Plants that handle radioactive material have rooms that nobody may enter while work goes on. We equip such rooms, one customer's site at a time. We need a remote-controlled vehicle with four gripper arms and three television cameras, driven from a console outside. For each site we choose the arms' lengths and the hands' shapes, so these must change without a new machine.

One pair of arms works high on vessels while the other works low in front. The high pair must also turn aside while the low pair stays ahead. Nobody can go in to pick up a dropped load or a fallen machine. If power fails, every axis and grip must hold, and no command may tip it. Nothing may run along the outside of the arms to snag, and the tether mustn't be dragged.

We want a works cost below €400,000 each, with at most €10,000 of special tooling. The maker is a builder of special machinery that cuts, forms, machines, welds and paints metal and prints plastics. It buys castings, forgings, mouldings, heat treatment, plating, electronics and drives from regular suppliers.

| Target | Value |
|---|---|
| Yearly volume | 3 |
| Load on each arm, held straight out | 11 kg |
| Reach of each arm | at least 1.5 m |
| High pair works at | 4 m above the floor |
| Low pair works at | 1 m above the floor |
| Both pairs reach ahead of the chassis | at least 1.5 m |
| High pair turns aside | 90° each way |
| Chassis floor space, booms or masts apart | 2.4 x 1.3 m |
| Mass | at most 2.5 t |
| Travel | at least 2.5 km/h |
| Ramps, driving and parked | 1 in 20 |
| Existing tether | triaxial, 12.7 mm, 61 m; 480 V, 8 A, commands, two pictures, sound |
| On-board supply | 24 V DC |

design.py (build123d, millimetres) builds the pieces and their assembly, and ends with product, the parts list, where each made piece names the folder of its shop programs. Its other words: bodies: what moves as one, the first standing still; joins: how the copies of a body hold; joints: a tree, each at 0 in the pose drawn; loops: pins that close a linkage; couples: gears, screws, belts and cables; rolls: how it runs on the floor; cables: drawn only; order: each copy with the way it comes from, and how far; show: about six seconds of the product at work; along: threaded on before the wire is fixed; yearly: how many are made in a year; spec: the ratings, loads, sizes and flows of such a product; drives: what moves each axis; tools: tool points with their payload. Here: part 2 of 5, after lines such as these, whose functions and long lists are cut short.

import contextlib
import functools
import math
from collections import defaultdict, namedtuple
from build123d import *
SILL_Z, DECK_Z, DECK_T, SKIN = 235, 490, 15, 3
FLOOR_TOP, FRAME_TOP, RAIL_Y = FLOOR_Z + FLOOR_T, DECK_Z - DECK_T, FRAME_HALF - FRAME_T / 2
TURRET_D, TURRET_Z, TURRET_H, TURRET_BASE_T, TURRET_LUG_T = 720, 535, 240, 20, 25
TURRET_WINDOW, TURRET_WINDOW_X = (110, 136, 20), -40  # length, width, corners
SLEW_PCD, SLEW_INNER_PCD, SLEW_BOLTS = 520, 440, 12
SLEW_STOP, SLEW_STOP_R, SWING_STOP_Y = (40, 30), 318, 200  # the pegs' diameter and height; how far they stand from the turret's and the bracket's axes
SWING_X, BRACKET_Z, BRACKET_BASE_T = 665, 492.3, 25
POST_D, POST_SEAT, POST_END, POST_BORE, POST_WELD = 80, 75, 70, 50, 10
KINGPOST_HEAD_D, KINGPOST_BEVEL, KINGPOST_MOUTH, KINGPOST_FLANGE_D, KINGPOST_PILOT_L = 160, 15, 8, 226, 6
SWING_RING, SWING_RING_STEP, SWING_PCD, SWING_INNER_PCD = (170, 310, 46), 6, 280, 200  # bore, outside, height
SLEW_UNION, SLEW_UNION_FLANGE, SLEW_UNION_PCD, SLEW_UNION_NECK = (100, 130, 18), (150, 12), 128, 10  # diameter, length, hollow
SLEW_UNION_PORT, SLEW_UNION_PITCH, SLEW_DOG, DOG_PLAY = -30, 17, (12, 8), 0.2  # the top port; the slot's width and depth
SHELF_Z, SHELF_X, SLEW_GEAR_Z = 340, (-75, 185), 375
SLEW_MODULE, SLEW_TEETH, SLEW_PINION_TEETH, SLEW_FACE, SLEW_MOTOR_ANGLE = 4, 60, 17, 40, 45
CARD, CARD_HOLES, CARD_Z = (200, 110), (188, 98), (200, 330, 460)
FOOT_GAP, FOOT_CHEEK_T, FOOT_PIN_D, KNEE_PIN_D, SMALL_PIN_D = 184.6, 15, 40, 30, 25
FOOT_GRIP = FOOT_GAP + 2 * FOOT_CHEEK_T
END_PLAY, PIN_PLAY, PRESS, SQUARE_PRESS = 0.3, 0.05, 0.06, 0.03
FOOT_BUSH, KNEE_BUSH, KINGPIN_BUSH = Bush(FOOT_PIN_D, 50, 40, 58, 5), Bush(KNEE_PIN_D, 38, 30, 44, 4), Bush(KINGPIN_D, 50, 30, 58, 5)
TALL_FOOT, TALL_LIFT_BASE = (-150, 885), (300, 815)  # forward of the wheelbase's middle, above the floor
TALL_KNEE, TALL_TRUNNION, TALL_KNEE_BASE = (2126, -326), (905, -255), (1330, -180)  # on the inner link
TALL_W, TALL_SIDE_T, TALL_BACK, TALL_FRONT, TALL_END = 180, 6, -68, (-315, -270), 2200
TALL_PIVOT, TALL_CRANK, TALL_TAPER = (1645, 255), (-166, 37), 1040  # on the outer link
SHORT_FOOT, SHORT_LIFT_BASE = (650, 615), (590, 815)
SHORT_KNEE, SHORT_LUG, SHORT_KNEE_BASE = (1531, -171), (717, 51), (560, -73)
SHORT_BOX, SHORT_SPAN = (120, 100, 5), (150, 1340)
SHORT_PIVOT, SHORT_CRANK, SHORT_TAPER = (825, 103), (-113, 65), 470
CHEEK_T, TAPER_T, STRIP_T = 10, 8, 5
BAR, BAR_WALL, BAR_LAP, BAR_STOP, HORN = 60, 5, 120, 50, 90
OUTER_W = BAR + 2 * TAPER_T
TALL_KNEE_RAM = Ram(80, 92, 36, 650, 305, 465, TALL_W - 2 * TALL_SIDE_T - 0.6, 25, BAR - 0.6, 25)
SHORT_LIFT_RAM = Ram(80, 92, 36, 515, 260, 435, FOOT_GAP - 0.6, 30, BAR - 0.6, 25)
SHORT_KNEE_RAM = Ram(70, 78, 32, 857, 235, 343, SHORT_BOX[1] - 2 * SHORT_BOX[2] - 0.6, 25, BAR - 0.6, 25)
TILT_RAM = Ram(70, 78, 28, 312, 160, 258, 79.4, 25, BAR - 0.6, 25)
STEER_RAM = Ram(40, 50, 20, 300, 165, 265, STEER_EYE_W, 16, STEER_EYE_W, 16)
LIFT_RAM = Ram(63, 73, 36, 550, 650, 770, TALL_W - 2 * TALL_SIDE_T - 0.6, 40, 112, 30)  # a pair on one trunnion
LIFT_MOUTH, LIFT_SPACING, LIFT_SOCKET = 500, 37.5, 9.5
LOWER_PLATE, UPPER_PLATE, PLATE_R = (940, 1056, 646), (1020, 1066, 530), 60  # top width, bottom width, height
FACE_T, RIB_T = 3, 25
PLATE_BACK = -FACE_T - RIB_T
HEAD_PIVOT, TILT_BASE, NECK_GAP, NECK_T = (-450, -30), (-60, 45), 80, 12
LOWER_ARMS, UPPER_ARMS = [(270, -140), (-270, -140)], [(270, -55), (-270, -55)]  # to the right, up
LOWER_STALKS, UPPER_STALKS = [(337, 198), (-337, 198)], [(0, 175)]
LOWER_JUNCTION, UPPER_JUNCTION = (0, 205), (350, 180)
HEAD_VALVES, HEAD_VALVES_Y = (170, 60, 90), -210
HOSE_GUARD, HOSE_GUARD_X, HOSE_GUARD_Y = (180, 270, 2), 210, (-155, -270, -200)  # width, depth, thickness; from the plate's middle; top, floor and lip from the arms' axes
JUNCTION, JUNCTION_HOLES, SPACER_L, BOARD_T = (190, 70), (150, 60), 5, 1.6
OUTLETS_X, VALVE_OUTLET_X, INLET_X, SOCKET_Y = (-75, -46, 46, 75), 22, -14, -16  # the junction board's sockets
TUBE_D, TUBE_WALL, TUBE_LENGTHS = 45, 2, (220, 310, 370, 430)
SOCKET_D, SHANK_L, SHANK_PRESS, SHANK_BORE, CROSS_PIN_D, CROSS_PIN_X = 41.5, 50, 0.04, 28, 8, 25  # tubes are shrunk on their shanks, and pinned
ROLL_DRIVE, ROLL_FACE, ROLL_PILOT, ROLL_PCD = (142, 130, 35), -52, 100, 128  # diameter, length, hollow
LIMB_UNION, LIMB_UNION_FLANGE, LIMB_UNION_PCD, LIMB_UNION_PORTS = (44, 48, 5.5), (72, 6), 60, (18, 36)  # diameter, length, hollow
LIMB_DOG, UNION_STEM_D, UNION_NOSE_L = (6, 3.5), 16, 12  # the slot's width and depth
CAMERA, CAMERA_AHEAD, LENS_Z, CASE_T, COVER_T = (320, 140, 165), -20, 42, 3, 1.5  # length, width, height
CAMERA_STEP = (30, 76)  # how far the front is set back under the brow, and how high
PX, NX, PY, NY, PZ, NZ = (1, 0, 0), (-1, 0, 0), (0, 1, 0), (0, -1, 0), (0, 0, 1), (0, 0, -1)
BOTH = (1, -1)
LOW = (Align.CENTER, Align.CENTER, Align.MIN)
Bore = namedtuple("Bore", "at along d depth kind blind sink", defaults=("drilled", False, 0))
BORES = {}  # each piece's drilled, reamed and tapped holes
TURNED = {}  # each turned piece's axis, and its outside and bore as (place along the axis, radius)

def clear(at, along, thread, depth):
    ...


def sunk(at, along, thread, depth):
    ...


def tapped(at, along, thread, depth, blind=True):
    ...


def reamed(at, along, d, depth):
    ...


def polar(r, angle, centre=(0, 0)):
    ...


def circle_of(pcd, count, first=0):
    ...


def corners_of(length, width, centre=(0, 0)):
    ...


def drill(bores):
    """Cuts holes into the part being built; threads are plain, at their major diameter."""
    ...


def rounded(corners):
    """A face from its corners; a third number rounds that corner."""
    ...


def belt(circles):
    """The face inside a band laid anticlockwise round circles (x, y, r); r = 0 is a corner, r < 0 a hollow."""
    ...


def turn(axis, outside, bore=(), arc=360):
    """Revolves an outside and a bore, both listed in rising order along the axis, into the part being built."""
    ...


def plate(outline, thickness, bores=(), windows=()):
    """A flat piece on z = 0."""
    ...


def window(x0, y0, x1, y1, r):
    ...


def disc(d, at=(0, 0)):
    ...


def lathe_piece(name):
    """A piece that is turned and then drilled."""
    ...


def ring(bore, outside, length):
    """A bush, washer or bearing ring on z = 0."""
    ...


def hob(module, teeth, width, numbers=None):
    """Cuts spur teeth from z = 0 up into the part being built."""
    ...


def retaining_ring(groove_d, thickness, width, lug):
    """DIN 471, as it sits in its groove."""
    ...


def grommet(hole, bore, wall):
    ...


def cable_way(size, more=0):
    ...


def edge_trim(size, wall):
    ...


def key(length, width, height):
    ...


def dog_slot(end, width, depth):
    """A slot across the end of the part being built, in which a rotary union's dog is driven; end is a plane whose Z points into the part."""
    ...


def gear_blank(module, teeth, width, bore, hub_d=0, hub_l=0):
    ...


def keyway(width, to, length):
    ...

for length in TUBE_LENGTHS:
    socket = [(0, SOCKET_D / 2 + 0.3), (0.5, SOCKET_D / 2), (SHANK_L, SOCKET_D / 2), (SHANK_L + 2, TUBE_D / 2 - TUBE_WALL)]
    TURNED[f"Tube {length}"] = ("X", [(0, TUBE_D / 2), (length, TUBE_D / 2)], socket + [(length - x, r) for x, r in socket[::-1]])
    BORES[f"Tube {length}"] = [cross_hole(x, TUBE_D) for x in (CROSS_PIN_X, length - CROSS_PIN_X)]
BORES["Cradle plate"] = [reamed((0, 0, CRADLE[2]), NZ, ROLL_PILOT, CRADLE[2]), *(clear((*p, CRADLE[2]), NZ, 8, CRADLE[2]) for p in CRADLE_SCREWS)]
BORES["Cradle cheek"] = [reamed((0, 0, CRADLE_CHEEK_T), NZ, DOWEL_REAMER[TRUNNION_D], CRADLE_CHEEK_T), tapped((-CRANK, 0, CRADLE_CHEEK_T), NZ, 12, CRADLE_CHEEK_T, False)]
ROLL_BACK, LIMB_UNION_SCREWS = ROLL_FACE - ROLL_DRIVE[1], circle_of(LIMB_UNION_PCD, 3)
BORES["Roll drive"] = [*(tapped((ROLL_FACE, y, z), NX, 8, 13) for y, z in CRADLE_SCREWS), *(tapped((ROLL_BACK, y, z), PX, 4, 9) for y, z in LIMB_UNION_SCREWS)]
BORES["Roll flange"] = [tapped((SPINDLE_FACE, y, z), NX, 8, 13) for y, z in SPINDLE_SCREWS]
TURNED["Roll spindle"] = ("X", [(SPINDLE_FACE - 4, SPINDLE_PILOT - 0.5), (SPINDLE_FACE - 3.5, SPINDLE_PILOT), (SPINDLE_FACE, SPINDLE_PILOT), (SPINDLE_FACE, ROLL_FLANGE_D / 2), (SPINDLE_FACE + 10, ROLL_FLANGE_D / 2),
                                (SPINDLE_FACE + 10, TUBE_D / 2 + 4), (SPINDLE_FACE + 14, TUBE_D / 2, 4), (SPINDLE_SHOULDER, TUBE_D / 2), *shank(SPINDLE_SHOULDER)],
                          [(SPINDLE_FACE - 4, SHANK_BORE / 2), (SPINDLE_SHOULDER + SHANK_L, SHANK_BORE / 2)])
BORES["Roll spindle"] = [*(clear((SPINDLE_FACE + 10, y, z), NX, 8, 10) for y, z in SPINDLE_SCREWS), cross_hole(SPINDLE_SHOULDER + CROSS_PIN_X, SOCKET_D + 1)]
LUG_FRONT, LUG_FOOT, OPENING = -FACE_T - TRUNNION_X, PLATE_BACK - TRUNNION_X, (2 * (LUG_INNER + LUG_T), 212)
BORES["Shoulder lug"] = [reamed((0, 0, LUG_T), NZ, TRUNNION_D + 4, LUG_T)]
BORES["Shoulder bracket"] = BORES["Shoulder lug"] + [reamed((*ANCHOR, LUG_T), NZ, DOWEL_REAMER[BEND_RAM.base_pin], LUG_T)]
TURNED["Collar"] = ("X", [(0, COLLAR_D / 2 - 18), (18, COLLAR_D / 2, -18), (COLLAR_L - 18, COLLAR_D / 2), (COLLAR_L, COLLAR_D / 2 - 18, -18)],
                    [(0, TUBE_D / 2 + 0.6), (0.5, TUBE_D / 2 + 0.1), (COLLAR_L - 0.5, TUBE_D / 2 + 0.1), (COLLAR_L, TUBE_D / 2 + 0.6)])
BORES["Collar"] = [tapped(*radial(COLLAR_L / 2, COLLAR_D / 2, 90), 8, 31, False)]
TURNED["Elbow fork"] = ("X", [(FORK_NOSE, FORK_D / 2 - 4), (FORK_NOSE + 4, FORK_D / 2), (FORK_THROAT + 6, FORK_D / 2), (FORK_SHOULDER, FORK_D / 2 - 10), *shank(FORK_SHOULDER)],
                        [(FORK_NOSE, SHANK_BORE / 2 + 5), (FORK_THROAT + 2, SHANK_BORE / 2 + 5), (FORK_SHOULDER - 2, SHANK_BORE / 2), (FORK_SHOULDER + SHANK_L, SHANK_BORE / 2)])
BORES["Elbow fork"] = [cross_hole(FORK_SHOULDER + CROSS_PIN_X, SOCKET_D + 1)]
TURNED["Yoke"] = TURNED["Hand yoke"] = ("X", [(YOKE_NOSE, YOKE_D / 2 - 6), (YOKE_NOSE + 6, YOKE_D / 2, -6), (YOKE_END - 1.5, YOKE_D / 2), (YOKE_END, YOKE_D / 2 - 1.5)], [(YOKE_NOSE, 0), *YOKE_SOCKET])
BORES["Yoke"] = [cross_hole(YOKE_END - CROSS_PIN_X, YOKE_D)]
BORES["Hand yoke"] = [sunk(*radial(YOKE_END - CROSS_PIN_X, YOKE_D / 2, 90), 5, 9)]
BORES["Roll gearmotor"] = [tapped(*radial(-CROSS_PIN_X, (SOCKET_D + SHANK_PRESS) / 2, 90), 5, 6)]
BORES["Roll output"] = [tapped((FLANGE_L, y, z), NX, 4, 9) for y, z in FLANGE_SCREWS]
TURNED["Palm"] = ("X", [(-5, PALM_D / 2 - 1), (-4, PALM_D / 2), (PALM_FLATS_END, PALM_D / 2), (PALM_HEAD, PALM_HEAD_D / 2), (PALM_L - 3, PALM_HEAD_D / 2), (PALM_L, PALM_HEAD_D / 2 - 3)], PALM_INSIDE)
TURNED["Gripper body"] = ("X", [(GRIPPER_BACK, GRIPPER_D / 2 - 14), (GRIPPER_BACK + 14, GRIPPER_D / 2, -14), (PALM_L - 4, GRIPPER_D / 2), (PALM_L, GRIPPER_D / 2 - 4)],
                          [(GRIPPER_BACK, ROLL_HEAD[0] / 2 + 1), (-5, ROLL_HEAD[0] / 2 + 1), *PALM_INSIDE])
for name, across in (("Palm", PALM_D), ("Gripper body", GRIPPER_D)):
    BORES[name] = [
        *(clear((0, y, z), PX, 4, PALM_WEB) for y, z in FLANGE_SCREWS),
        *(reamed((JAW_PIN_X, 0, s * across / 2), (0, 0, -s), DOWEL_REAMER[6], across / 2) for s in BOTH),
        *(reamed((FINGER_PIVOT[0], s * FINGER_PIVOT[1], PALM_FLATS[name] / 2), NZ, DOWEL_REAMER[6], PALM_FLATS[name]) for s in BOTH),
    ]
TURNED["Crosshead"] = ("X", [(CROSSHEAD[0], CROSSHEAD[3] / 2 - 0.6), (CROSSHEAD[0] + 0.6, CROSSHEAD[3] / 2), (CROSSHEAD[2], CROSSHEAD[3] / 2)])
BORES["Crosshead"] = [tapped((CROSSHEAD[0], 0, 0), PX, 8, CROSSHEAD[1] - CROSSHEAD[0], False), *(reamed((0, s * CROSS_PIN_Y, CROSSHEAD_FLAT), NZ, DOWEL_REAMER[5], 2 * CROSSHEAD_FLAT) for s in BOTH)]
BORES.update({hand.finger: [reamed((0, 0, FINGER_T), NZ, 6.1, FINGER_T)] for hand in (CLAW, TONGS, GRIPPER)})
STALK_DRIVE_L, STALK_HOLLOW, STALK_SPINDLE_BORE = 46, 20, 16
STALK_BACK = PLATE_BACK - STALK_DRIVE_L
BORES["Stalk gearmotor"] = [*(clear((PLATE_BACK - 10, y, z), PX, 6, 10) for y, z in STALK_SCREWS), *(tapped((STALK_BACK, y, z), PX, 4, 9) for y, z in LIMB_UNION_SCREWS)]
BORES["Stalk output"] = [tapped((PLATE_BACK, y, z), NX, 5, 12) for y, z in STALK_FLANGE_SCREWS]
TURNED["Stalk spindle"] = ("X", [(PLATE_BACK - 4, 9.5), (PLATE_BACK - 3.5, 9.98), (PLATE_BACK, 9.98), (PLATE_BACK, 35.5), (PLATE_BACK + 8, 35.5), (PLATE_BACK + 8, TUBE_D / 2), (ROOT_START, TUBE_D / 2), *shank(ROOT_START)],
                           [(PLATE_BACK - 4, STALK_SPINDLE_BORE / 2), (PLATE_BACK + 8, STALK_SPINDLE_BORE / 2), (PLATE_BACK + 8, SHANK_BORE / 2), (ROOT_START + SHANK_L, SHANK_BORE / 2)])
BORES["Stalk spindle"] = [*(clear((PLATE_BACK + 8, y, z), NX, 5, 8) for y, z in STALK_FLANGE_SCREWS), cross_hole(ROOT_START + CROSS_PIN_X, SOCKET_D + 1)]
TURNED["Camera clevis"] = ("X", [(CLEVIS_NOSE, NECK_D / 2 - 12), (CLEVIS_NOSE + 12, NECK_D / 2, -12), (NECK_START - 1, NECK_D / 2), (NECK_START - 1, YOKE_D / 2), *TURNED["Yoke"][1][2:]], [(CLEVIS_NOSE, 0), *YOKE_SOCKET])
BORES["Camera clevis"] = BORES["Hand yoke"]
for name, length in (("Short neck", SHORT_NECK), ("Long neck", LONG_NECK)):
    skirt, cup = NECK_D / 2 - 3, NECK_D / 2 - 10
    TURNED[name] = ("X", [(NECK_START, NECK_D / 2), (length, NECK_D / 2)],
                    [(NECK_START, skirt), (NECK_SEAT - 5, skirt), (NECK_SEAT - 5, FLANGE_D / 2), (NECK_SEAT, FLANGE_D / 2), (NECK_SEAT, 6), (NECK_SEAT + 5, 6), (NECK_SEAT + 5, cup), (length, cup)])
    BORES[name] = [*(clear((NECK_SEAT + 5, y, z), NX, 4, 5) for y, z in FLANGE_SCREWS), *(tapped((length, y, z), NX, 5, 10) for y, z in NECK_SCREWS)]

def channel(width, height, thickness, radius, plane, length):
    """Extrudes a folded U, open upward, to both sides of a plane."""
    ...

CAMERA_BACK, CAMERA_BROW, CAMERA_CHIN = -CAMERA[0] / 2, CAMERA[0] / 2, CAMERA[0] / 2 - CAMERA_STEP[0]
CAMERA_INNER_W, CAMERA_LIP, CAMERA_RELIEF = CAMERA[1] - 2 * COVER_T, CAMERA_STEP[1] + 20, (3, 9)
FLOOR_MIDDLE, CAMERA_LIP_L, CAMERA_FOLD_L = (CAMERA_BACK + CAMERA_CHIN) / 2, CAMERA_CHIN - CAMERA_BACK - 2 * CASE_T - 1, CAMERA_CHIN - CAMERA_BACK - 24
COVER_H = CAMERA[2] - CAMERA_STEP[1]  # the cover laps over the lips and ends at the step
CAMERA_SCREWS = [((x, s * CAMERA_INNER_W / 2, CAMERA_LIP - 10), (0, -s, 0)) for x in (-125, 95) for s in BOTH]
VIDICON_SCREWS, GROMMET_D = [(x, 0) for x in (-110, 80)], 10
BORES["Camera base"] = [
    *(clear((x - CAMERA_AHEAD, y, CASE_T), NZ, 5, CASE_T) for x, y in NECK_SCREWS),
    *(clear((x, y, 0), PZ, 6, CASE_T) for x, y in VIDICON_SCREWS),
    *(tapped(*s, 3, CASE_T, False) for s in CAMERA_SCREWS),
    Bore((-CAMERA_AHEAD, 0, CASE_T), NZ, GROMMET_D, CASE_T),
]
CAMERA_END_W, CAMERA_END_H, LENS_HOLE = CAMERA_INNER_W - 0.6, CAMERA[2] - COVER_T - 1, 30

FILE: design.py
def make_camera_base():
    """Floor, back, stepped front and two lips in one blank; the lens looks along +X from under the step."""
    t, top, ledge = CASE_T, CAMERA_END_H, CAMERA_STEP[1]
    outside = [(CAMERA_BACK, top), (CAMERA_BACK, 0, 2 * t), (CAMERA_CHIN, 0, 2 * t), (CAMERA_CHIN, ledge, t), (CAMERA_BROW, ledge, 2 * t), (CAMERA_BROW, top)]
    inside = [(CAMERA_BROW - t, top), (CAMERA_BROW - t, ledge + t, t), (CAMERA_CHIN - t, ledge + t, 2 * t), (CAMERA_CHIN - t, t, t), (CAMERA_BACK + t, t, t), (CAMERA_BACK + t, top)]
    with BuildPart() as lips:
        channel(CAMERA_INNER_W, CAMERA_LIP, t, t, Plane.YZ.offset(FLOOR_MIDDLE), CAMERA_LIP_L)
        with Locations(*((FLOOR_MIDDLE + s * (CAMERA_FOLD_L / 2 + 10), 0, 0) for s in BOTH)):
            Box(20, CAMERA[1], 2 * CAMERA_RELIEF[1], mode=Mode.SUBTRACT)
    with BuildPart() as part:
        extrude(Plane.XZ.location * rounded(outside + inside), CAMERA_END_W / 2, both=True)
        with Locations(*((FLOOR_MIDDLE, s * CAMERA_INNER_W / 2, 0) for s in BOTH)):
            Box(CAMERA_FOLD_L + 2 * CAMERA_RELIEF[0], 2 * CAMERA_RELIEF[1], 20, mode=Mode.SUBTRACT)
        add(lips.part)
        with Locations(Pos(CAMERA_CHIN, 0, LENS_Z) * Rot(0, 90, 0)):
            Cylinder(LENS_HOLE / 2, 4 * t, mode=Mode.SUBTRACT)
        drill(BORES["Camera base"])
    return part.part


BORES["Camera cover"] = [clear(Vector(at) - Vector(way) * COVER_T, way, 3, COVER_T) for at, way in CAMERA_SCREWS]


def make_camera_cover():
    with BuildPart() as part:
        channel(CAMERA[1], COVER_H, COVER_T, COVER_T, Plane((0, 0, CAMERA[2]), x_dir=PY, z_dir=NX), CAMERA[0])
        drill(BORES["Camera cover"])
    return part.part


def make_grommet():
    return grommet(GROMMET_D, 5, CASE_T)


VIDICON_FRONT = CAMERA_CHIN - CASE_T - 2
BORES["Vidicon"] = [tapped((x, y, CASE_T), PZ, 6, 11) for x, y in VIDICON_SCREWS]


def make_vidicon():
    """Camera tube in its coils, on two feet, under its amplifier; the lens mount is 1 inch x 32"""
    with BuildPart() as part:
        with Locations(Pos(0, 0, LENS_Z) * Rot(0, 90, 0)):
            Cylinder(28, 2 * VIDICON_FRONT - 20)
            Cylinder(20, VIDICON_FRONT, align=LOW)
        with Locations(*((x, y, CASE_T) for x, y in VIDICON_SCREWS)):
            Box(24, 50, 85, align=LOW)
        with Locations((-10, 0, 85)):
            Box(250, 100, 50, align=LOW)
        with Locations(Pos(VIDICON_FRONT, 0, LENS_Z) * Rot(0, 90, 0)):
            Cylinder(12.7, 16, mode=Mode.SUBTRACT)
        drill(BORES["Vidicon"])
    return part.part


def make_lens():
    with BuildPart() as part:
        turn("X", [(-6, 12.7), (0, 12.7), (0, 14), (120, 14), (120, 31), (124, 35), (185, 35)], [(-6, 0), (173, 0), (173, 28), (185, 30)])
    return part.part


def make_lens_glass():
    with BuildPart() as part:
        turn("X", [(173, 27), (176, 27), (182, 0, -65)])
    return part.part


# ---------------------------------------------------------------- pieces: rotary unions of the shoulder and stalk rolls
Union = namedtuple("Union", "back hollow end bore")  # the drive's back and hollow, the spindle's end and bore
UNIONS = {"Shoulder union": Union(ROLL_BACK, ROLL_DRIVE[2], TURNED["Roll spindle"][1][0][0], SHANK_BORE),
          "Stalk union": Union(STALK_BACK, STALK_HOLLOW, TURNED["Stalk spindle"][1][0][0], STALK_SPINDLE_BORE)}
BORES.update({name: [clear((union.back - LIMB_UNION_FLANGE[1], y, z), PX, 4, LIMB_UNION_FLANGE[1]) for y, z in LIMB_UNION_SCREWS] for name, union in UNIONS.items()})


def union_case(name):
    """Screwed to the drive's back, its pilot in the hollow; pressure and return enter at its side."""
    (back, hollow, *_), (d, length, _), (flange_d, flange_t) = UNIONS[name], LIMB_UNION, LIMB_UNION_FLANGE
    rear, pilot, race = back - length, (hollow - PIN_PLAY) / 2, UNION_STEM_D / 2
    with BuildPart() as part:
        turn("X", [(rear, d / 2 - 2), (rear + 2, d / 2), (back - flange_t, d / 2), (back - flange_t, flange_d / 2), (back, flange_d / 2), (back, pilot), (back + 3.5, pilot), (back + 4, pilot - 0.5)],
             [(rear, race), (back - 10, race), (back - 10, race + 5), (back - 4, race + 5), (back - 4, race), (back + 4, race)])
        drill(BORES[name])
    return part.part


def union_rotor(name):
    """Its stem takes both passages and the cable through the drive; its dog lies in the spindle's slot, and the limb's hoses start at its nose."""
    (back, hollow, end, bore), (_, length, way), (width, depth) = UNIONS[name], LIMB_UNION, LIMB_DOG
    rear, tip, stem, nose, collar = back - length, end + UNION_NOSE_L, (UNION_STEM_D - PIN_PLAY) / 2, (bore - DOG_PLAY) / 2, (hollow - 2 * DOG_PLAY) / 2
    with BuildPart() as part:
        turn("X", [(end - 6, collar), (end + depth - DOG_PLAY, collar)])
        with Locations(*((end - DOG_PLAY, 0, s * ((width - DOG_PLAY) / 2 + 10)) for s in BOTH)):
            Box(depth, hollow, 20, align=(Align.MIN, Align.CENTER, Align.CENTER), mode=Mode.SUBTRACT)
        turn("X", [(rear, stem), (back - 9.9, stem), (back - 9.9, stem + 5), (back - 4.1, stem + 5), (back - 4.1, stem), (end - 6, stem), (end - 6, nose), (tip - 0.5, nose), (tip, nose - 0.5)])
        with BuildSketch(Plane.YZ.offset(rear)):
            Circle(way / 2)
        extrude(amount=tip - rear, mode=Mode.SUBTRACT)
    return part.part


# ---------------------------------------------------------------- pieces: head plates, drawn from the front with +X to the vehicle's left
def plate_outline(size):
    top, bottom, height = size
    return rounded([(-bottom / 2, -height / 2, PLATE_R), (bottom / 2, -height / 2, PLATE_R), (top / 2, height / 2, PLATE_R), (-top / 2, height / 2, PLATE_R)])


def face_screws(size):
    top, bottom, height = size
    return [(x * (width / 2 - 34), y * (height / 2 - 30)) for y, width in ((1, top), (-1, bottom)) for x in (-1, -0.3, 0.3, 1)]


def junction_screws(at):
    return corners_of(JUNCTION[0] + 32, JUNCTION[1] - 10, (-at[0], at[1]))[::3]


HEAD_VALVE_SCREWS = corners_of(HEAD_VALVES[0] + 24, 0)[::2]
HOSE_GUARD_SCREWS = corners_of(HOSE_GUARD[0] - 40, 0, (0, HOSE_GUARD_Y[0] - 13))[::2]
BORES["Hose guard"] = [clear((*p, HOSE_GUARD[2]), NZ, 4, HOSE_GUARD[2]) for p in HOSE_GUARD_SCREWS]
HEADS = {"Lower": (LOWER_PLATE, LOWER_ARMS, LOWER_STALKS, LOWER_JUNCTION), "Upper": (UPPER_PLATE, UPPER_ARMS, UPPER_STALKS, UPPER_JUNCTION)}
for name, (size, arms, stalks, junction) in HEADS.items():
    BORES[f"{name} face"] = [sunk((*p, FACE_T), NZ, 3, FACE_T) for p in face_screws(size)]
    BORES[f"{name} ribs"] = [
        *(tapped((*p, RIB_T), NZ, 3, 9) for p in face_screws(size)),
        *(tapped((*p, 0), PZ, 6, 12) for z, y in stalks for p in corners_of(84, 84, (-z, y))),
        *(tapped((*p, 0), PZ, 3, 9) for p in corners_of(*JUNCTION_HOLES, (-junction[0], junction[1]))),
        *(tapped((*p, 0), PZ, 4, 10) for p in junction_screws(junction)),
        *(tapped((x, HEAD_VALVES_Y, 0), PZ, 8, RIB_T, False) for x, _ in HEAD_VALVE_SCREWS),
        *(tapped((s * HOSE_GUARD_X + x, arms[0][1] + y, 0), PZ, 4, 11) for s in BOTH for x, y in HOSE_GUARD_SCREWS),
    ]


def face(name):
    """Each arm nods in a slot"""
    size, arms, stalks, _ = HEADS[name]
    slots = [Pos(-z, y) * window(-24.5, -55, 24.5, 55, 24) for z, y in arms]
    return plate(plate_outline(size), FACE_T, BORES[f"{name} face"], slots + [disc(TUBE_D + 2, (-z, y)) for z, y in stalks])


def ribs(name, windows):
    """The ribbed back of a head plate"""
    size, arms, stalks, _ = HEADS[name]
    openings = [Pos(-z, y) * window(-OPENING[0] / 2, -OPENING[1] / 2, OPENING[0] / 2, OPENING[1] / 2, 12) for z, y in arms] + [disc(76, (-z, y)) for z, y in stalks]
    return plate(plate_outline(size), RIB_T, BORES[f"{name} ribs"], openings + [window(*w, 20) for w in windows])


def mirrored(windows):
    return windows + [(-x1, y0, -x0, y1) for x0, y0, x1, y1 in windows]


LOWER_WINDOWS = mirrored([(80, -120, 135, 100), (405, -270, 470, 100), (225, -10, 365, 100)])
UPPER_WINDOWS = mirrored([(80, -120, 135, 90), (405, -212, 485, 90)]) + [(225, 115, 470, 212)]


def make_lower_face():
    return face("Lower")


def make_upper_face():
    return face("Upper")


def make_lower_ribs():
    return ribs("Lower", LOWER_WINDOWS)


def make_upper_ribs():
    return ribs("Upper", UPPER_WINDOWS)


NECK_WEB = (-340, PLATE_BACK, -85)  # from, to, height
BORES["Neck cheek"] = [reamed((*p, NECK_T), NZ, SMALL_PIN_D, NECK_T) for p in (HEAD_PIVOT, TILT_BASE)]


def make_neck_cheek():
    return plate(belt([(PLATE_BACK, -135, 0), (PLATE_BACK, 105, 0), (*HEAD_PIVOT, 40), (NECK_WEB[0], NECK_WEB[2] + 5, 20)]), NECK_T, BORES["Neck cheek"], [window(-230, -62, -110, -12, 24)])


def strip(length, width, thickness, windows=()):
    """A web between two side plates."""
    return plate(rounded([(0, -width / 2), (length, -width / 2), (length, width / 2), (0, width / 2)]), thickness, (), windows)


def make_neck_web():
    return strip(NECK_WEB[1] - NECK_WEB[0], NECK_GAP, 6)


def make_hose_guard():
    """A trough that catches the loops of a shoulder's hoses when its arm is bent far up"""
    (width, depth, t), (top, floor, lip) = HOSE_GUARD, HOSE_GUARD_Y
    section = [(top, 0), (floor, 0, 2.5 * t), (floor, depth, 2.5 * t), (lip, depth), (lip, depth - t), (floor + t, depth - t, 1.5 * t), (floor + t, t, 1.5 * t), (top, t)]
    with BuildPart() as part:
        extrude(Plane.YZ.location * rounded(section), width / 2, both=True)
        drill(BORES["Hose guard"])
    return part.part


BORES["Junction board"] = [Bore((*p, BOARD_T), NZ, 3.2, BOARD_T) for p in corners_of(*JUNCTION_HOLES)]
BORES["Relay card"] = [Bore((*p, BOARD_T), NZ, 3.2, BOARD_T) for p in corners_of(*CARD_HOLES) + corners_of(0, CARD_HOLES[1])[:2]]


def board(name, size):
    return plate(window(-size[0] / 2, -size[1] / 2, size[0] / 2, size[1] / 2, 2), BOARD_T, BORES[name])


def make_junction_board():
    return board("Junction board", JUNCTION)


def make_relay_card():
    return board("Relay card", CARD)


JUNCTION_COVER_H = 42
BORES["Junction cover"] = [clear((-x, y, 4), NZ, 4, 4) for x, y in junction_screws((0, 0))]


def make_junction_cover():
    length, width = JUNCTION[0] + 14, JUNCTION[1] + 14
    with BuildPart() as part:
        extrude(window(-length / 2 - 16, -width / 2, length / 2 + 16, width / 2, 6), 4, PZ)
        Box(length, width, JUNCTION_COVER_H, align=LOW)
        fillet([e for e in part.edges().filter_by(Axis.X).group_by(Axis.Z)[-1]], 4)
        Box(length - 5, width - 5, JUNCTION_COVER_H - 3, align=LOW, mode=Mode.SUBTRACT)
        extrude(window(1 - JUNCTION[0] / 2, SOCKET_Y - 12, JUNCTION[0] / 2 - 1, SOCKET_Y + 12, 4), JUNCTION_COVER_H, PZ, mode=Mode.SUBTRACT)
        drill(BORES["Junction cover"])
    return part.part


def make_spacer():
    return ring(3.4, 6, SPACER_L)

# ---------------------------------------------------------------- pieces: pins, bosses and cylinders
PINS = {  # diameter, grip, head
    "Foot pin": (FOOT_PIN_D, FOOT_GRIP, 70), "Lift pin": (30, FOOT_GRIP, 44), "Rod pin": (LIFT_RAM.eye_pin, LIFT_RAM.eye_w + 0.6, 44),
    "Tall knee pin": (KNEE_PIN_D, TALL_W + 2 * CHEEK_T, 70),
    "Short knee pin": (KNEE_PIN_D, SHORT_BOX[1] + 2 * CHEEK_T, 70), "Head pin": (SMALL_PIN_D, NECK_GAP + 2 * NECK_T, 44), "Lug pin": (SMALL_PIN_D, OUTER_W, 44),
    "Tall anchor pin": (SMALL_PIN_D, TALL_W, 44), "Short anchor pin": (SMALL_PIN_D, SHORT_BOX[1], 44),
}
PIN_HEAD_T = 8
for name, (d, grip, head) in PINS.items():
    r = (d - PIN_PLAY) / 2
    TURNED[name] = ("Z", [(0.2 - grip, r - 1), (1.2 - grip, r), (0, r), (0, head / 2), (PIN_HEAD_T - 2, head / 2), (PIN_HEAD_T, head / 2 - 2)])
    BORES[name] = [tapped((0, 0, 0.2 - grip), PZ, 10, 22)]
for name, d in (("Large cap", 70), ("Small cap", 44)):
    TURNED[name] = ("Z", [(0, d / 2), (PIN_HEAD_T - 2, d / 2), (PIN_HEAD_T, d / 2 - 2)])
    BORES[name] = [sunk((0, 0, PIN_HEAD_T), NZ, 10, PIN_HEAD_T)]
HORN_PIN_D = SMALL_PIN_D + 0.04  # pressed in: it passes between the neck's cheeks, where a head has no room
TURNED["Horn pin"] = ("Z", [(0, SMALL_PIN_D / 2 - 1), (1, HORN_PIN_D / 2), (OUTER_W - 1, HORN_PIN_D / 2), (OUTER_W, SMALL_PIN_D / 2 - 1)])
BOSSES = {  # the bushes' outside, the boss's outside, the gap that it fills with its bushes, and their flange; each bore is finished H7 after its link is welded
    "Foot boss": (FOOT_BUSH.outside, 66, FOOT_GAP, FOOT_BUSH.flange_t), "Tall knee boss": (KNEE_BUSH.outside, 56, TALL_W - 2 * TALL_SIDE_T, KNEE_BUSH.flange_t),
    "Short knee boss": (KNEE_BUSH.outside, 56, SHORT_BOX[1], KNEE_BUSH.flange_t), "Head boss": (32, 46, NECK_GAP, 0),
}
BOSS_HALF = {name: gap / 2 - END_PLAY - flange for name, (_, _, gap, flange) in BOSSES.items()}
for name, (bore, outside, *_) in BOSSES.items():
    half = BOSS_HALF[name]
    TURNED[name] = ("Z", [(-half, outside / 2 - 1), (1 - half, outside / 2 - 0.1), (half - 1, outside / 2 - 0.1), (half, outside / 2 - 1)], [(-half, bore / 2), (half, bore / 2)])


def make_foot_pin():
    return lathe_piece("Foot pin")


def make_lift_pin():
    return lathe_piece("Lift pin")


def make_rod_pin():
    return lathe_piece("Rod pin")


def make_tall_knee_pin():
    return lathe_piece("Tall knee pin")


def make_short_knee_pin():
    return lathe_piece("Short knee pin")


def make_head_pin():
    return lathe_piece("Head pin")


def make_lug_pin():
    return lathe_piece("Lug pin")


def make_tall_anchor_pin():
    return lathe_piece("Tall anchor pin")


def make_short_anchor_pin():
    return lathe_piece("Short anchor pin")


def make_horn_pin():
    return lathe_piece("Horn pin")


def make_large_cap():
    return lathe_piece("Large cap")


def make_small_cap():
    return lathe_piece("Small cap")


def make_foot_boss():
    return lathe_piece("Foot boss")


def make_tall_knee_boss():
    return lathe_piece("Tall knee boss")


def make_short_knee_boss():
    return lathe_piece("Short knee boss")


def make_head_boss():
    return lathe_piece("Head boss")


PISTON_L, GLAND_L = 30, 28


def eye(width, pin):
    """A cylinder's bushed eye about Z."""
    Cylinder(pin / 2 + 10, width)
    Cylinder(pin / 2 + 0.04, width, mode=Mode.SUBTRACT)


def barrel_outlines(ram, start):
    gland = start + ram.barrel - GLAND_L
    floor = gland - ram.stroke - PISTON_L
    return ([(floor - 14, ram.outside / 2 - 4), (floor - 10, ram.outside / 2), (start + ram.barrel - 3, ram.outside / 2), (start + ram.barrel, ram.outside / 2 - 3)],
            [(floor - 14, 0), (floor, 0), (floor, ram.bore / 2), (gland, ram.bore / 2), (gland, ram.rod / 2 + 0.04), (start + ram.barrel, ram.rod / 2 + 0.04)])


def barrel(ram):
    """The base eye lies at the origin; both ports, 9/16-18, lie at that end."""
    outside, bore = barrel_outlines(ram, 0)
    neck = min(ram.base_pin / 2 + 8, ram.base_w / 2 - 1)
    with BuildPart() as part:
        turn("X", outside, bore)
        turn("X", [(0, neck), (outside[0][0] + 1, neck)])
        eye(ram.base_w, ram.base_pin)
    return part.part


def rod(ram, start=0, lanes=(0,)):
    """The eye lies at the origin, the piston toward -X."""
    piston = start + ram.barrel - GLAND_L - ram.stroke - PISTON_L - ram.closed
    with BuildPart() as one:
        turn("X", [(piston, ram.bore / 2 - 0.04), (piston + PISTON_L, ram.bore / 2 - 0.04), (piston + PISTON_L, ram.rod / 2), (0, ram.rod / 2)])
    with BuildPart() as part:
        with Locations(*((0, 0, z) for z in lanes)):
            add(one.part)
        eye(ram.eye_w, ram.eye_pin)
    return part.part


def make_tall_knee_barrel():
    return barrel(TALL_KNEE_RAM)


def make_tall_knee_rod():
    return rod(TALL_KNEE_RAM)


def make_short_lift_barrel():
    return barrel(SHORT_LIFT_RAM)


def make_short_lift_rod():
    return rod(SHORT_LIFT_RAM)


def make_short_knee_barrel():
    return barrel(SHORT_KNEE_RAM)


def make_short_knee_rod():
    return rod(SHORT_KNEE_RAM)


def make_tilt_barrel():
    return barrel(TILT_RAM)


def make_tilt_rod():
    return rod(TILT_RAM)


def make_steering_barrel():
    return barrel(STEER_RAM)


def make_steering_rod():
    return rod(STEER_RAM)


BORES["Lift barrels"] = [reamed((0, 0, s * LIFT_RAM.base_w / 2), (0, 0, -s), LIFT_RAM.base_pin, LIFT_SOCKET) for s in BOTH]


def make_lift_barrels():
    """Two barrels in one trunnion block, which lies at the origin and has a bushed socket on each side."""
    outside, bore = barrel_outlines(LIFT_RAM, LIFT_MOUTH - LIFT_RAM.barrel)
    with BuildPart() as one:
        turn("X", outside, bore)
    with BuildPart() as part:
        Box(80, 84, LIFT_RAM.base_w - 10)
        Cylinder(LIFT_RAM.base_pin / 2 + 12, LIFT_RAM.base_w)
        with Locations(*(Pos(0, 0, s * LIFT_SPACING) * Rot(0, 90, 0) for s in BOTH)):
            Cylinder(LIFT_RAM.bore / 2 + 2, 80, mode=Mode.SUBTRACT)
        with Locations(*((0, 0, s * LIFT_SPACING) for s in BOTH)):
            add(one.part)
        drill(BORES["Lift barrels"])
    return part.part


def make_lift_rods():
    """Both rods end in one clevis, which straddles the turret's lug."""
    with BuildPart() as part:
        add(rod(LIFT_RAM, LIFT_MOUTH - LIFT_RAM.barrel, [s * LIFT_SPACING for s in BOTH]))
        with Locations((-42, 0, 0)):
            Box(12, 30, 2 * LIFT_SPACING)
        Box(72, 60, TURRET_LUG_T + 0.6, mode=Mode.SUBTRACT)
    return part.part


TRUNNION_FLANGE, TRUNNION_SCREWS, STUB_L, STUB_R = (76, 6), circle_of(58, 3), TALL_SIDE_T + LIFT_SOCKET - 0.5, (LIFT_RAM.base_pin - PIN_PLAY) / 2
TURNED["Trunnion pin"] = ("Z", [(-STUB_L, STUB_R - 0.6), (0.6 - STUB_L, STUB_R), (0, STUB_R), (0, TRUNNION_FLANGE[0] / 2), (TRUNNION_FLANGE[1] - 1, TRUNNION_FLANGE[0] / 2), (TRUNNION_FLANGE[1], TRUNNION_FLANGE[0] / 2 - 1)])
BORES["Trunnion pin"] = [sunk((*p, TRUNNION_FLANGE[1]), NZ, 6, TRUNNION_FLANGE[1]) for p in TRUNNION_SCREWS]


def make_trunnion_pin():
    return lathe_piece("Trunnion pin")


SHOULDER_THREAD = 16


def shoulder_screw(length):
    """ISO 7379, 16 mm with M12."""
    with BuildPart() as part:
        turn("Z", [(-length - SHOULDER_THREAD, 6), (-length, 6), (-length, 7.98), (0, 7.98), (0, 12), (10, 12), (11, 11)])
        with BuildSketch(Plane.XY.offset(11)):
            RegularPolygon(4, 6, major_radius=False)
        extrude(amount=-6, mode=Mode.SUBTRACT)
    return part.part


# ---------------------------------------------------------------- pieces: inner links
TALL_WEBS = {"Tall back web": ((180, TALL_BACK - 9), (2130, TALL_BACK - 9)), "Tall front web": ((1090, -289.5), (1700, -276.5))}
TALL_CHEEK_START = 1720
BORES["Tall side"] = [reamed((*TALL_KNEE_BASE, TALL_SIDE_T), NZ, SMALL_PIN_D, TALL_SIDE_T), reamed((*TALL_TRUNNION, TALL_SIDE_T), NZ, LIFT_RAM.base_pin, TALL_SIDE_T),
                      *(tapped((TALL_TRUNNION[0] + x, TALL_TRUNNION[1] + y, TALL_SIDE_T), NZ, 6, TALL_SIDE_T, False) for x, y in TRUNNION_SCREWS)]
BORES["Tall cheek"] = [reamed((*TALL_KNEE, CHEEK_T), NZ, KNEE_PIN_D, CHEEK_T)]


def make_tall_side():
    """The foot boss is welded in from inside the link, clear of the turret's cheeks."""
    outline = [(-58, 58, 55), (-58, -60, 50), (100, TALL_FRONT[0], 40), (TALL_CHEEK_START + 60, -279), (TALL_KNEE[0], -385, 30), (TALL_END - 10, -340, 30),
               (TALL_END - 10, TALL_BACK, 10), (150, TALL_BACK, 60), (50, 58, 55)]
    return plate(rounded(outline), TALL_SIDE_T, BORES["Tall side"], [disc(BOSSES["Foot boss"][1]), disc(KNEE_PIN_D + 1, TALL_KNEE)])


def make_tall_cheek():
    outline = [(TALL_CHEEK_START, TALL_BACK - 8, 10), (TALL_CHEEK_START, -272, 10), (TALL_KNEE[0], -490, 25), (TALL_END, -400, 30), (TALL_END, TALL_BACK - 8, 10)]
    return plate(rounded(outline), CHEEK_T, BORES["Tall cheek"])


def web(name, width):
    return strip(math.dist(*WEBS[name]), width, STRIP_T)


SHORT_MIDDLE = SHORT_KNEE_BASE[1]
SHORT_TOP, SHORT_BOTTOM = SHORT_MIDDLE + SHORT_BOX[0] / 2, SHORT_MIDDLE - SHORT_BOX[0] / 2
BORES["Short box"] = [reamed((SHORT_KNEE_BASE[0], 0, SHORT_BOX[1] / 2), NZ, SMALL_PIN_D, SHORT_BOX[1])]


def box_tube(depth, width, wall, start, end, bores=()):
    with BuildPart() as part:
        with BuildSketch(Plane.YZ.offset(start)):
            RectangleRounded(depth, width, 1.5 * wall)
            RectangleRounded(depth - 2 * wall, width - 2 * wall, 0.5 * wall, mode=Mode.SUBTRACT)
        extrude(amount=end - start)
        if bores:
            drill(bores)
    return part.part


def make_short_box():
    return box_tube(*SHORT_BOX, *SHORT_SPAN, BORES["Short box"])


BORES["Short cheek"] = [reamed((*SHORT_KNEE, CHEEK_T), NZ, KNEE_PIN_D, CHEEK_T)]
BORES["Lift lug"] = [reamed((*SHORT_LUG, TAPER_T), NZ, SMALL_PIN_D, TAPER_T)]


def make_short_cheek():
    start = SHORT_SPAN[1] - 110
    return plate(belt([(start, SHORT_TOP - 18, 8), (start, SHORT_BOTTOM + 18, 8), (*SHORT_KNEE, 52), (SHORT_KNEE[0] + 35, SHORT_TOP - 30, 20)]), CHEEK_T, BORES["Short cheek"])


def make_foot_cheek():
    end = SHORT_SPAN[0] + 150
    return plate(belt([(0, 0, 46), (SHORT_SPAN[0], SHORT_BOTTOM + 30, 20), (end, SHORT_BOTTOM + 18, 8), (end, SHORT_TOP - 18, 8)]), CHEEK_T, (), [disc(BOSSES["Foot boss"][1])])


def make_lift_lug():
    return plate(belt([(SHORT_LUG[0] - 95, SHORT_TOP, 0), (SHORT_LUG[0] + 60, SHORT_TOP, 0), (*SHORT_LUG, 30)]), TAPER_T, BORES["Lift lug"])


# ---------------------------------------------------------------- pieces: outer links
def taper_corners(pivot, taper):
    """The top edge's height, and where the lower edge meets the bar."""
    return pivot[1] + BAR / 2 - 8, (taper, pivot[1] - BAR / 2)


TALL_TOP, TALL_MEET = taper_corners(TALL_PIVOT, TALL_TAPER)
SHORT_RIDGE, SHORT_MEET = taper_corners(SHORT_PIVOT, SHORT_TAPER)
TALL_CHIN, SHORT_CHIN, TALL_HEEL, SHORT_HEEL = (140, -85), (75, -46), -20, 30
WEBS = {
    **TALL_WEBS,
    "Tall top strip": ((TALL_HEEL + 10, TALL_TOP - STRIP_T), (TALL_TAPER - BAR_LAP, TALL_TOP - STRIP_T)),
    "Tall heel strip": ((-84, 140), (TALL_HEEL + 6, TALL_TOP - 12)),
    "Tall belly strip": ((TALL_CHIN[0] + 20, TALL_CHIN[1] + 11), (TALL_TAPER - 50, TALL_MEET[1] - 13)),
    "Short top strip": ((SHORT_HEEL + 10, SHORT_RIDGE - STRIP_T), (SHORT_TAPER - BAR_LAP, SHORT_RIDGE - STRIP_T)),
    "Short belly strip": ((SHORT_CHIN[0] + 20, SHORT_CHIN[1] + 10), (SHORT_TAPER - 55, SHORT_MEET[1] - 12)),
}
BORES["Tall taper"] = [reamed((*TALL_CRANK, TAPER_T), NZ, SMALL_PIN_D, TAPER_T)]
BORES["Short taper"] = [reamed((*SHORT_CRANK, TAPER_T), NZ, SMALL_PIN_D, TAPER_T)]


def taper(name, crank, heel, top, meet, chin):
    outline = belt([(*crank, 34), (0, chin[1] + 46, 50), (*chin, 0), (*meet, 0), (meet[0], top, 0), (heel, top, 0)])
    return plate(outline, TAPER_T, BORES[name], [disc(BOSSES["Tall knee boss"][1])])


def make_tall_taper():
    return taper("Tall taper", TALL_CRANK, TALL_HEEL, TALL_TOP, TALL_MEET, TALL_CHIN)


def make_short_taper():
    return taper("Short taper", SHORT_CRANK, SHORT_HEEL, SHORT_RIDGE, SHORT_MEET, SHORT_CHIN)


TALL_BAR_L, SHORT_BAR_L = (pivot[0] - BAR_STOP - taper_end + BAR_LAP for pivot, taper_end in ((TALL_PIVOT, TALL_TAPER), (SHORT_PIVOT, SHORT_TAPER)))


def make_tall_back_web():
    return web("Tall back web", TALL_W - 2 * TALL_SIDE_T)


def make_tall_front_web():
    return web("Tall front web", TALL_W - 2 * TALL_SIDE_T)


def make_tall_top_strip():
    return web("Tall top strip", BAR)


def make_tall_heel_strip():
    return web("Tall heel strip", BAR)


def make_tall_belly_strip():
    return web("Tall belly strip", BAR)


def make_short_top_strip():
    return web("Short top strip", BAR)


def make_short_belly_strip():
    return web("Short belly strip", BAR)


def make_tall_bar():
    return box_tube(BAR, BAR, BAR_WALL, 0, TALL_BAR_L)


def make_short_bar():
    return box_tube(BAR, BAR, BAR_WALL, 0, SHORT_BAR_L)


BORES["Horn"] = [reamed((0, HORN, TAPER_T), NZ, SMALL_PIN_D, TAPER_T)]


def make_horn():
    """Carries the head's pivot, and above it the eye of the tilt cylinder"""
    return plate(belt([(-125, 14, 7), (-125, -14, 7), (0, 0, 33), (0, HORN, 26)]), TAPER_T, BORES["Horn"], [disc(BOSSES["Head boss"][1])])


# ---------------------------------------------------------------- pieces: turret and nose bracket
TURRET_FLOOR, TURRET_TOP, DRUM_T, TURRET_TOP_T = TURRET_Z + TURRET_BASE_T, TURRET_Z + TURRET_H, 3, 5
TURRET_BASE_D = TURRET_D - 2 * DRUM_T - 0.6
SLEW_OUTER_BOLTS, SLEW_INNER_BOLTS = circle_of(SLEW_PCD, SLEW_BOLTS, 15), circle_of(SLEW_INNER_PCD, SLEW_BOLTS, 15)
DRUM_SCREWS = [((*polar(TURRET_D / 2, a), TURRET_BASE_T / 2), (*polar(-1, a), 0)) for a in range(30, 360, 60)]
BORES["Turret base"] = [*(clear((*p, TURRET_BASE_T), NZ, 12, TURRET_BASE_T) for p in SLEW_INNER_BOLTS), *(tapped(Vector(at) + Vector(way) * (TURRET_D - TURRET_BASE_D) / 2, way, 4, 11) for at, way in DRUM_SCREWS)]
BORES["Turret drum"] = [sunk(Vector(at) - Vector(way) * 0.05, way, 4, DRUM_T + 0.5) for at, way in DRUM_SCREWS]


def make_turret_base():
    return plate(disc(TURRET_BASE_D), TURRET_BASE_T, BORES["Turret base"], [disc(POST_D - 10 + 0.4)])


def make_slew_stop():
    """One under the turret meets one on the deck; a third, beside the nose bracket, meets its base both ways"""
    return plate(disc(SLEW_STOP[0]), SLEW_STOP[1])


def make_turret_drum():
    """Rolled from one strip, and welded shut."""
    with BuildPart() as part:
        Cylinder(TURRET_D / 2, TURRET_H - TURRET_TOP_T, align=LOW)
        Cylinder(TURRET_D / 2 - DRUM_T, TURRET_H, align=LOW, mode=Mode.SUBTRACT)
        drill(BORES["Turret drum"])
    return part.part


def make_turret_top():
    """Slotted for the cheeks, the lug, and the link's sides when it is lowered; the hoses rise through its window"""
    inner, outer, cheek, lug = TALL_W / 2 - TALL_SIDE_T - 2, TALL_W / 2 + 2, FOOT_GRIP / 2 + 1, TURRET_LUG_T / 2 + 1
    slot = [(-224, inner), (305, inner), (305, outer), (45, outer), (45, cheek), (-224, cheek)]
    return plate(disc(TURRET_D), TURRET_TOP_T, (), [*(rounded([(x, s * y) for x, y in slot]) for s in BOTH), Pos(TURRET_WINDOW_X, 0) * cable_way(TURRET_WINDOW), window(215, -lug, 338, lug, 1)])


def make_turret_trim():
    """The hoses and the trunk slide on it as the boom lifts"""
    return edge_trim(TURRET_WINDOW, TURRET_TOP_T)


BORES["Turret cheek"] = [reamed((*TALL_FOOT, FOOT_CHEEK_T), NZ, FOOT_PIN_D, FOOT_CHEEK_T)]
BORES["Turret lug"] = [reamed((*TALL_LIFT_BASE, TURRET_LUG_T), NZ, LIFT_RAM.eye_pin, TURRET_LUG_T)]
BORES["Nose cheek"] = [reamed((*SHORT_FOOT, FOOT_CHEEK_T), NZ, FOOT_PIN_D, FOOT_CHEEK_T), reamed((*SHORT_LIFT_BASE, FOOT_CHEEK_T), NZ, 30, FOOT_CHEEK_T)]
BRACKET_SPAN, BRACKET_FLOOR, BRACKET_TOP = (490, 840), BRACKET_Z + BRACKET_BASE_T, 868


def make_turret_cheek():
    outline = belt([(-232, TURRET_FLOOR, 0), (215, TURRET_FLOOR, 0), (*TALL_FOOT, 62)])
    return plate(outline, FOOT_CHEEK_T, BORES["Turret cheek"])


def make_turret_lug():
    """Stands on the base, and carries the lift rods' pin just above the drum's top."""
    return plate(belt([(70, TURRET_FLOOR, 0), (TALL_LIFT_BASE[0] + 34, TURRET_FLOOR, 0), (*TALL_LIFT_BASE, 34)]), TURRET_LUG_T, BORES["Turret lug"])


def make_nose_cheek():
    back, front = BRACKET_SPAN
    return plate(rounded([(back, BRACKET_FLOOR), (front, BRACKET_FLOOR), (front, 760, 60), (750, BRACKET_TOP, 40), (back, BRACKET_TOP, 30)]), FOOT_CHEEK_T, BORES["Nose cheek"])


def make_nose_base():
    back, front, half = BRACKET_SPAN[0] - SWING_X - 6, BRACKET_SPAN[1] - SWING_X + 6, FOOT_GRIP / 2 + 8
    outline = [(back, -half, 8), (front, -half, 8), (front, -65, 8), (100, -65, 8), (100, 65, 8), (front, 65, 8), (front, half, 8), (back, half, 8)]
    return plate(rounded(outline), BRACKET_BASE_T, (), [disc(KINGPOST_HEAD_D + 0.4)])


def make_nose_back():
    return strip(260, FOOT_GAP, CHEEK_T)


SLEW_KEY, SLEW_KEY_DEPTH = (36, 20, 12), 7.5  # DIN 6885 A
POST_GROOVE = (2.65, 72)  # DIN 471, 75 x 2.5
SWING_OUTER_BOLTS, SWING_INNER_BOLTS = circle_of(SWING_PCD, SLEW_BOLTS, 15), circle_of(SWING_INNER_PCD, SLEW_BOLTS, 15)
POST_FOOT, KINGPOST_FOOT, KINGPOST_SEAT = SHELF_Z - SLEW_DOG[1], SLEW_GEAR_Z - 11, FRAME_TOP - SWING_RING_STEP
POST_R, POST_SEAT_R, POST_END_R, KINGPOST_PILOT_R = (POST_D - 0.08) / 2, (POST_SEAT + PRESS) / 2, (POST_END - 0.08) / 2, (SWING_RING[0] - PIN_PLAY) / 2
GEAR_SHOULDER, KINGPOST_PILOT_Z = [(SLEW_GEAR_Z + SLEW_FACE, r) for r in (POST_SEAT_R, POST_R)], KINGPOST_SEAT - KINGPOST_PILOT_L
TURNED["Turret post"] = ("Z", [(POST_FOOT, POST_END / 2 - 1), (POST_FOOT + 1, POST_END_R), (SLEW_GEAR_Z - 14, POST_END_R), (SLEW_GEAR_Z - 7.5, POST_SEAT_R), *GEAR_SHOULDER,
                               (TURRET_Z, POST_R), (TURRET_Z, POST_D / 2 - 5), (TURRET_FLOOR - POST_WELD, POST_D / 2 - 5)],
                         [(POST_FOOT, POST_BORE / 2 + 1), (POST_FOOT + 1, POST_BORE / 2), (TURRET_FLOOR - POST_WELD, POST_BORE / 2)])

TURNED["Kingpost"] = ("Z", [(KINGPOST_FOOT, POST_SEAT / 2 - 1), (KINGPOST_FOOT + 3, POST_SEAT_R), *GEAR_SHOULDER, (KINGPOST_PILOT_Z - 5, POST_R), (KINGPOST_PILOT_Z, POST_R + 5, 5),
                            (KINGPOST_PILOT_Z, KINGPOST_PILOT_R - 1), (KINGPOST_PILOT_Z + 1, KINGPOST_PILOT_R), (KINGPOST_SEAT, KINGPOST_PILOT_R), (KINGPOST_SEAT, KINGPOST_FLANGE_D / 2), (BRACKET_Z, KINGPOST_FLANGE_D / 2),
                            (BRACKET_Z, KINGPOST_HEAD_D / 2), (BRACKET_FLOOR - KINGPOST_BEVEL, KINGPOST_HEAD_D / 2), (BRACKET_FLOOR, KINGPOST_HEAD_D / 2 - KINGPOST_BEVEL)],
                      [(KINGPOST_FOOT, POST_BORE / 2 + 3), (KINGPOST_FOOT + 3, POST_BORE / 2), (BRACKET_FLOOR - KINGPOST_MOUTH, POST_BORE / 2), (BRACKET_FLOOR, POST_BORE / 2 + KINGPOST_MOUTH)])
BORES["Kingpost"] = [tapped((*p, KINGPOST_SEAT), PZ, 12, BRACKET_Z - KINGPOST_SEAT, False) for p in SWING_INNER_BOLTS]


def post(name):
    """Hollow, for the boom's hoses and cable. It is welded into its plate from above, clear of its seats"""
    with BuildPart() as part:
        turn(*TURNED[name])
        with BuildSketch(Plane((POST_SEAT / 2 - SLEW_KEY_DEPTH, 0, SLEW_GEAR_Z + SLEW_FACE / 2), x_dir=PZ, z_dir=PX)):
            SlotOverall(*SLEW_KEY[:2])
        extrude(amount=10, mode=Mode.SUBTRACT)
        with BuildSketch(Plane.XY.offset(SLEW_GEAR_Z)):
            Circle(POST_D)
            Circle(POST_GROOVE[1] / 2, mode=Mode.SUBTRACT)
        extrude(amount=-POST_GROOVE[0], mode=Mode.SUBTRACT)
    return part.part


def make_post_ring():
    return retaining_ring(POST_GROOVE[1], 2.5, 7, 8.4)


def make_turret_post():
    with BuildPart() as part:
        add(post("Turret post"))
        dog_slot(Plane.XY.offset(POST_FOOT), *SLEW_DOG)
    return part.part


def make_kingpost():
    """Its flange is bolted on the swing ring. Its head lies flush in the nose base, and a groove weld fills the bevel"""
    with BuildPart() as part:
        add(post("Kingpost"))
        drill(BORES["Kingpost"])
    return part.part


def make_slew_key():
    return key(*SLEW_KEY)


SLEW_SHAFT, SLEW_KEYWAY, SLEW_PINION_KEYWAY = 30, (SLEW_KEY[1], POST_SEAT / 2 + 4.9), (8, 18.3)
TURNED["Slew gear"] = gear_blank(SLEW_MODULE, SLEW_TEETH, SLEW_FACE, POST_SEAT)
TURNED["Slew pinion"] = gear_blank(SLEW_MODULE, SLEW_PINION_TEETH, SLEW_FACE, SLEW_SHAFT)


def keyed_gear(name, teeth, slot):
    with BuildPart() as part:
        turn(*TURNED[name])
        keyway(*slot, SLEW_FACE)
        hob(SLEW_MODULE, teeth, SLEW_FACE)
    return part.part


def make_slew_gear():
    return keyed_gear("Slew gear", SLEW_TEETH, SLEW_KEYWAY)


def make_slew_pinion():
    return keyed_gear("Slew pinion", SLEW_PINION_TEETH, SLEW_PINION_KEYWAY)


SLEW_MOTOR_SCREWS, SLEW_MOTOR_H, SLEW_PILOT = corners_of(84, 84), 105, 80
BORES["Slew gearmotor"] = [clear((*p, -SLEW_MOTOR_H), PZ, 10, SLEW_MOTOR_H) for p in SLEW_MOTOR_SCREWS]


def make_slew_gearmotor():
    """Hangs under its shelf, the bearing nose upward, and drops out through the floor with its pinion on"""
    with BuildPart() as part:
        extrude(window(-55, -55, 55, 55, 10), SLEW_MOTOR_H, NZ)
        Cylinder(SLEW_PILOT / 2 - 0.05, SLEW_GEAR_Z - SHELF_Z - 5, align=LOW)
        with Locations(Pos(20, -55, -55) * Rot(90, 0, 0)):
            Cylinder(42, 170, align=LOW)
            Cylinder(34, 215, align=LOW)
        Cylinder(SLEW_SHAFT / 2 + 0.03, 100, align=LOW, mode=Mode.SUBTRACT)
        Cylinder(25.05, 20, mode=Mode.SUBTRACT)
        drill(BORES["Slew gearmotor"])
    return part.part


def make_slew_shaft():
    low = SLEW_GEAR_Z - SHELF_Z
    with BuildPart() as part:
        turn("Z", [(-9.9, 25), (9.9, 25), (9.9, SLEW_SHAFT / 2), (low - 1, SLEW_SHAFT / 2), (low, (SLEW_SHAFT + PRESS) / 2), (low + SLEW_FACE - 1, (SLEW_SHAFT + PRESS) / 2), (low + SLEW_FACE, SLEW_SHAFT / 2 - 1)])
        with BuildSketch(Plane((11, 0, low + SLEW_FACE / 2), x_dir=PZ, z_dir=PX)):
            SlotOverall(32, SLEW_PINION_KEYWAY[0] - 0.04)
        extrude(amount=7)
    return part.part


SLEW_RING_H = TURRET_Z - DECK_Z
BORES["Slew outer ring"] = [clear((*p, 28), NZ, 12, 28) for p in SLEW_OUTER_BOLTS]
BORES["Slew inner ring"] = [tapped((*p, SLEW_RING_H), NZ, 12, 26) for p in SLEW_INNER_BOLTS]


def make_slew_outer_ring():
    with BuildPart() as part:
        turn("Z", [(0, 276), (28, 276), (28, 248), (40, 248)], [(0, 238.05), (16, 238.05), (16, 243.05), (28, 243.05), (28, 238.05), (40, 238.05)])
        drill(BORES["Slew outer ring"])
    return part.part


def make_slew_inner_ring():
    with BuildPart() as part:
        turn("Z", [(4, 238), (16.05, 238), (16.05, 243), (27.95, 243), (27.95, 238), (SLEW_RING_H, 238)], [(4, 203), (SLEW_RING_H, 203)])
        drill(BORES["Slew inner ring"])
    return part.part


SWING_RACE_R, SWING_RACE_Z, SWING_RING_W = (SWING_RING[0] + SWING_RING[1]) / 4, -SWING_RING[2] / 2, SWING_RING[2] - SWING_RING_STEP
BORES["Swing outer ring"] = [tapped((*p, 0), NZ, 12, 26) for p in SWING_OUTER_BOLTS]
BORES["Swing inner ring"] = [clear((*p, -SWING_RING[2]), PZ, 12, SWING_RING_W) for p in SWING_INNER_BOLTS]


def swing_race(play):
    r, half = SWING_RACE_R + play, 6 + play
    return [(SWING_RACE_Z - half, r), (SWING_RACE_Z - half, r + 5), (SWING_RACE_Z + half, r + 5), (SWING_RACE_Z + half, r)]


def make_swing_outer_ring():
    """Hangs under the deck"""
    with BuildPart() as part:
        turn("Z", [(-SWING_RING_W, SWING_RING[1] / 2), (0, SWING_RING[1] / 2)], [(-SWING_RING_W, SWING_RACE_R + PIN_PLAY), *swing_race(PIN_PLAY), (0, SWING_RACE_R + PIN_PLAY)])
        drill(BORES["Swing outer ring"])
    return part.part


def make_swing_inner_ring():
    low, top, bore = -SWING_RING[2], -SWING_RING_STEP, SWING_RING[0] / 2
    with BuildPart() as part:
        turn("Z", [(low, SWING_RACE_R), *swing_race(0), (top, SWING_RACE_R)], [(low, bore), (top - 1, bore), (top, bore + 1)])
        drill(BORES["Swing inner ring"])
    return part.part


SLEW_UNION_SCREWS, SLEW_UNION_WELL = circle_of(SLEW_UNION_PCD, 4, 45), -2 * SLEW_DOG[1]
BORES["Slew union"] = [clear((*p, -SLEW_UNION_FLANGE[1]), PZ, 8, SLEW_UNION_FLANGE[1]) for p in SLEW_UNION_SCREWS]
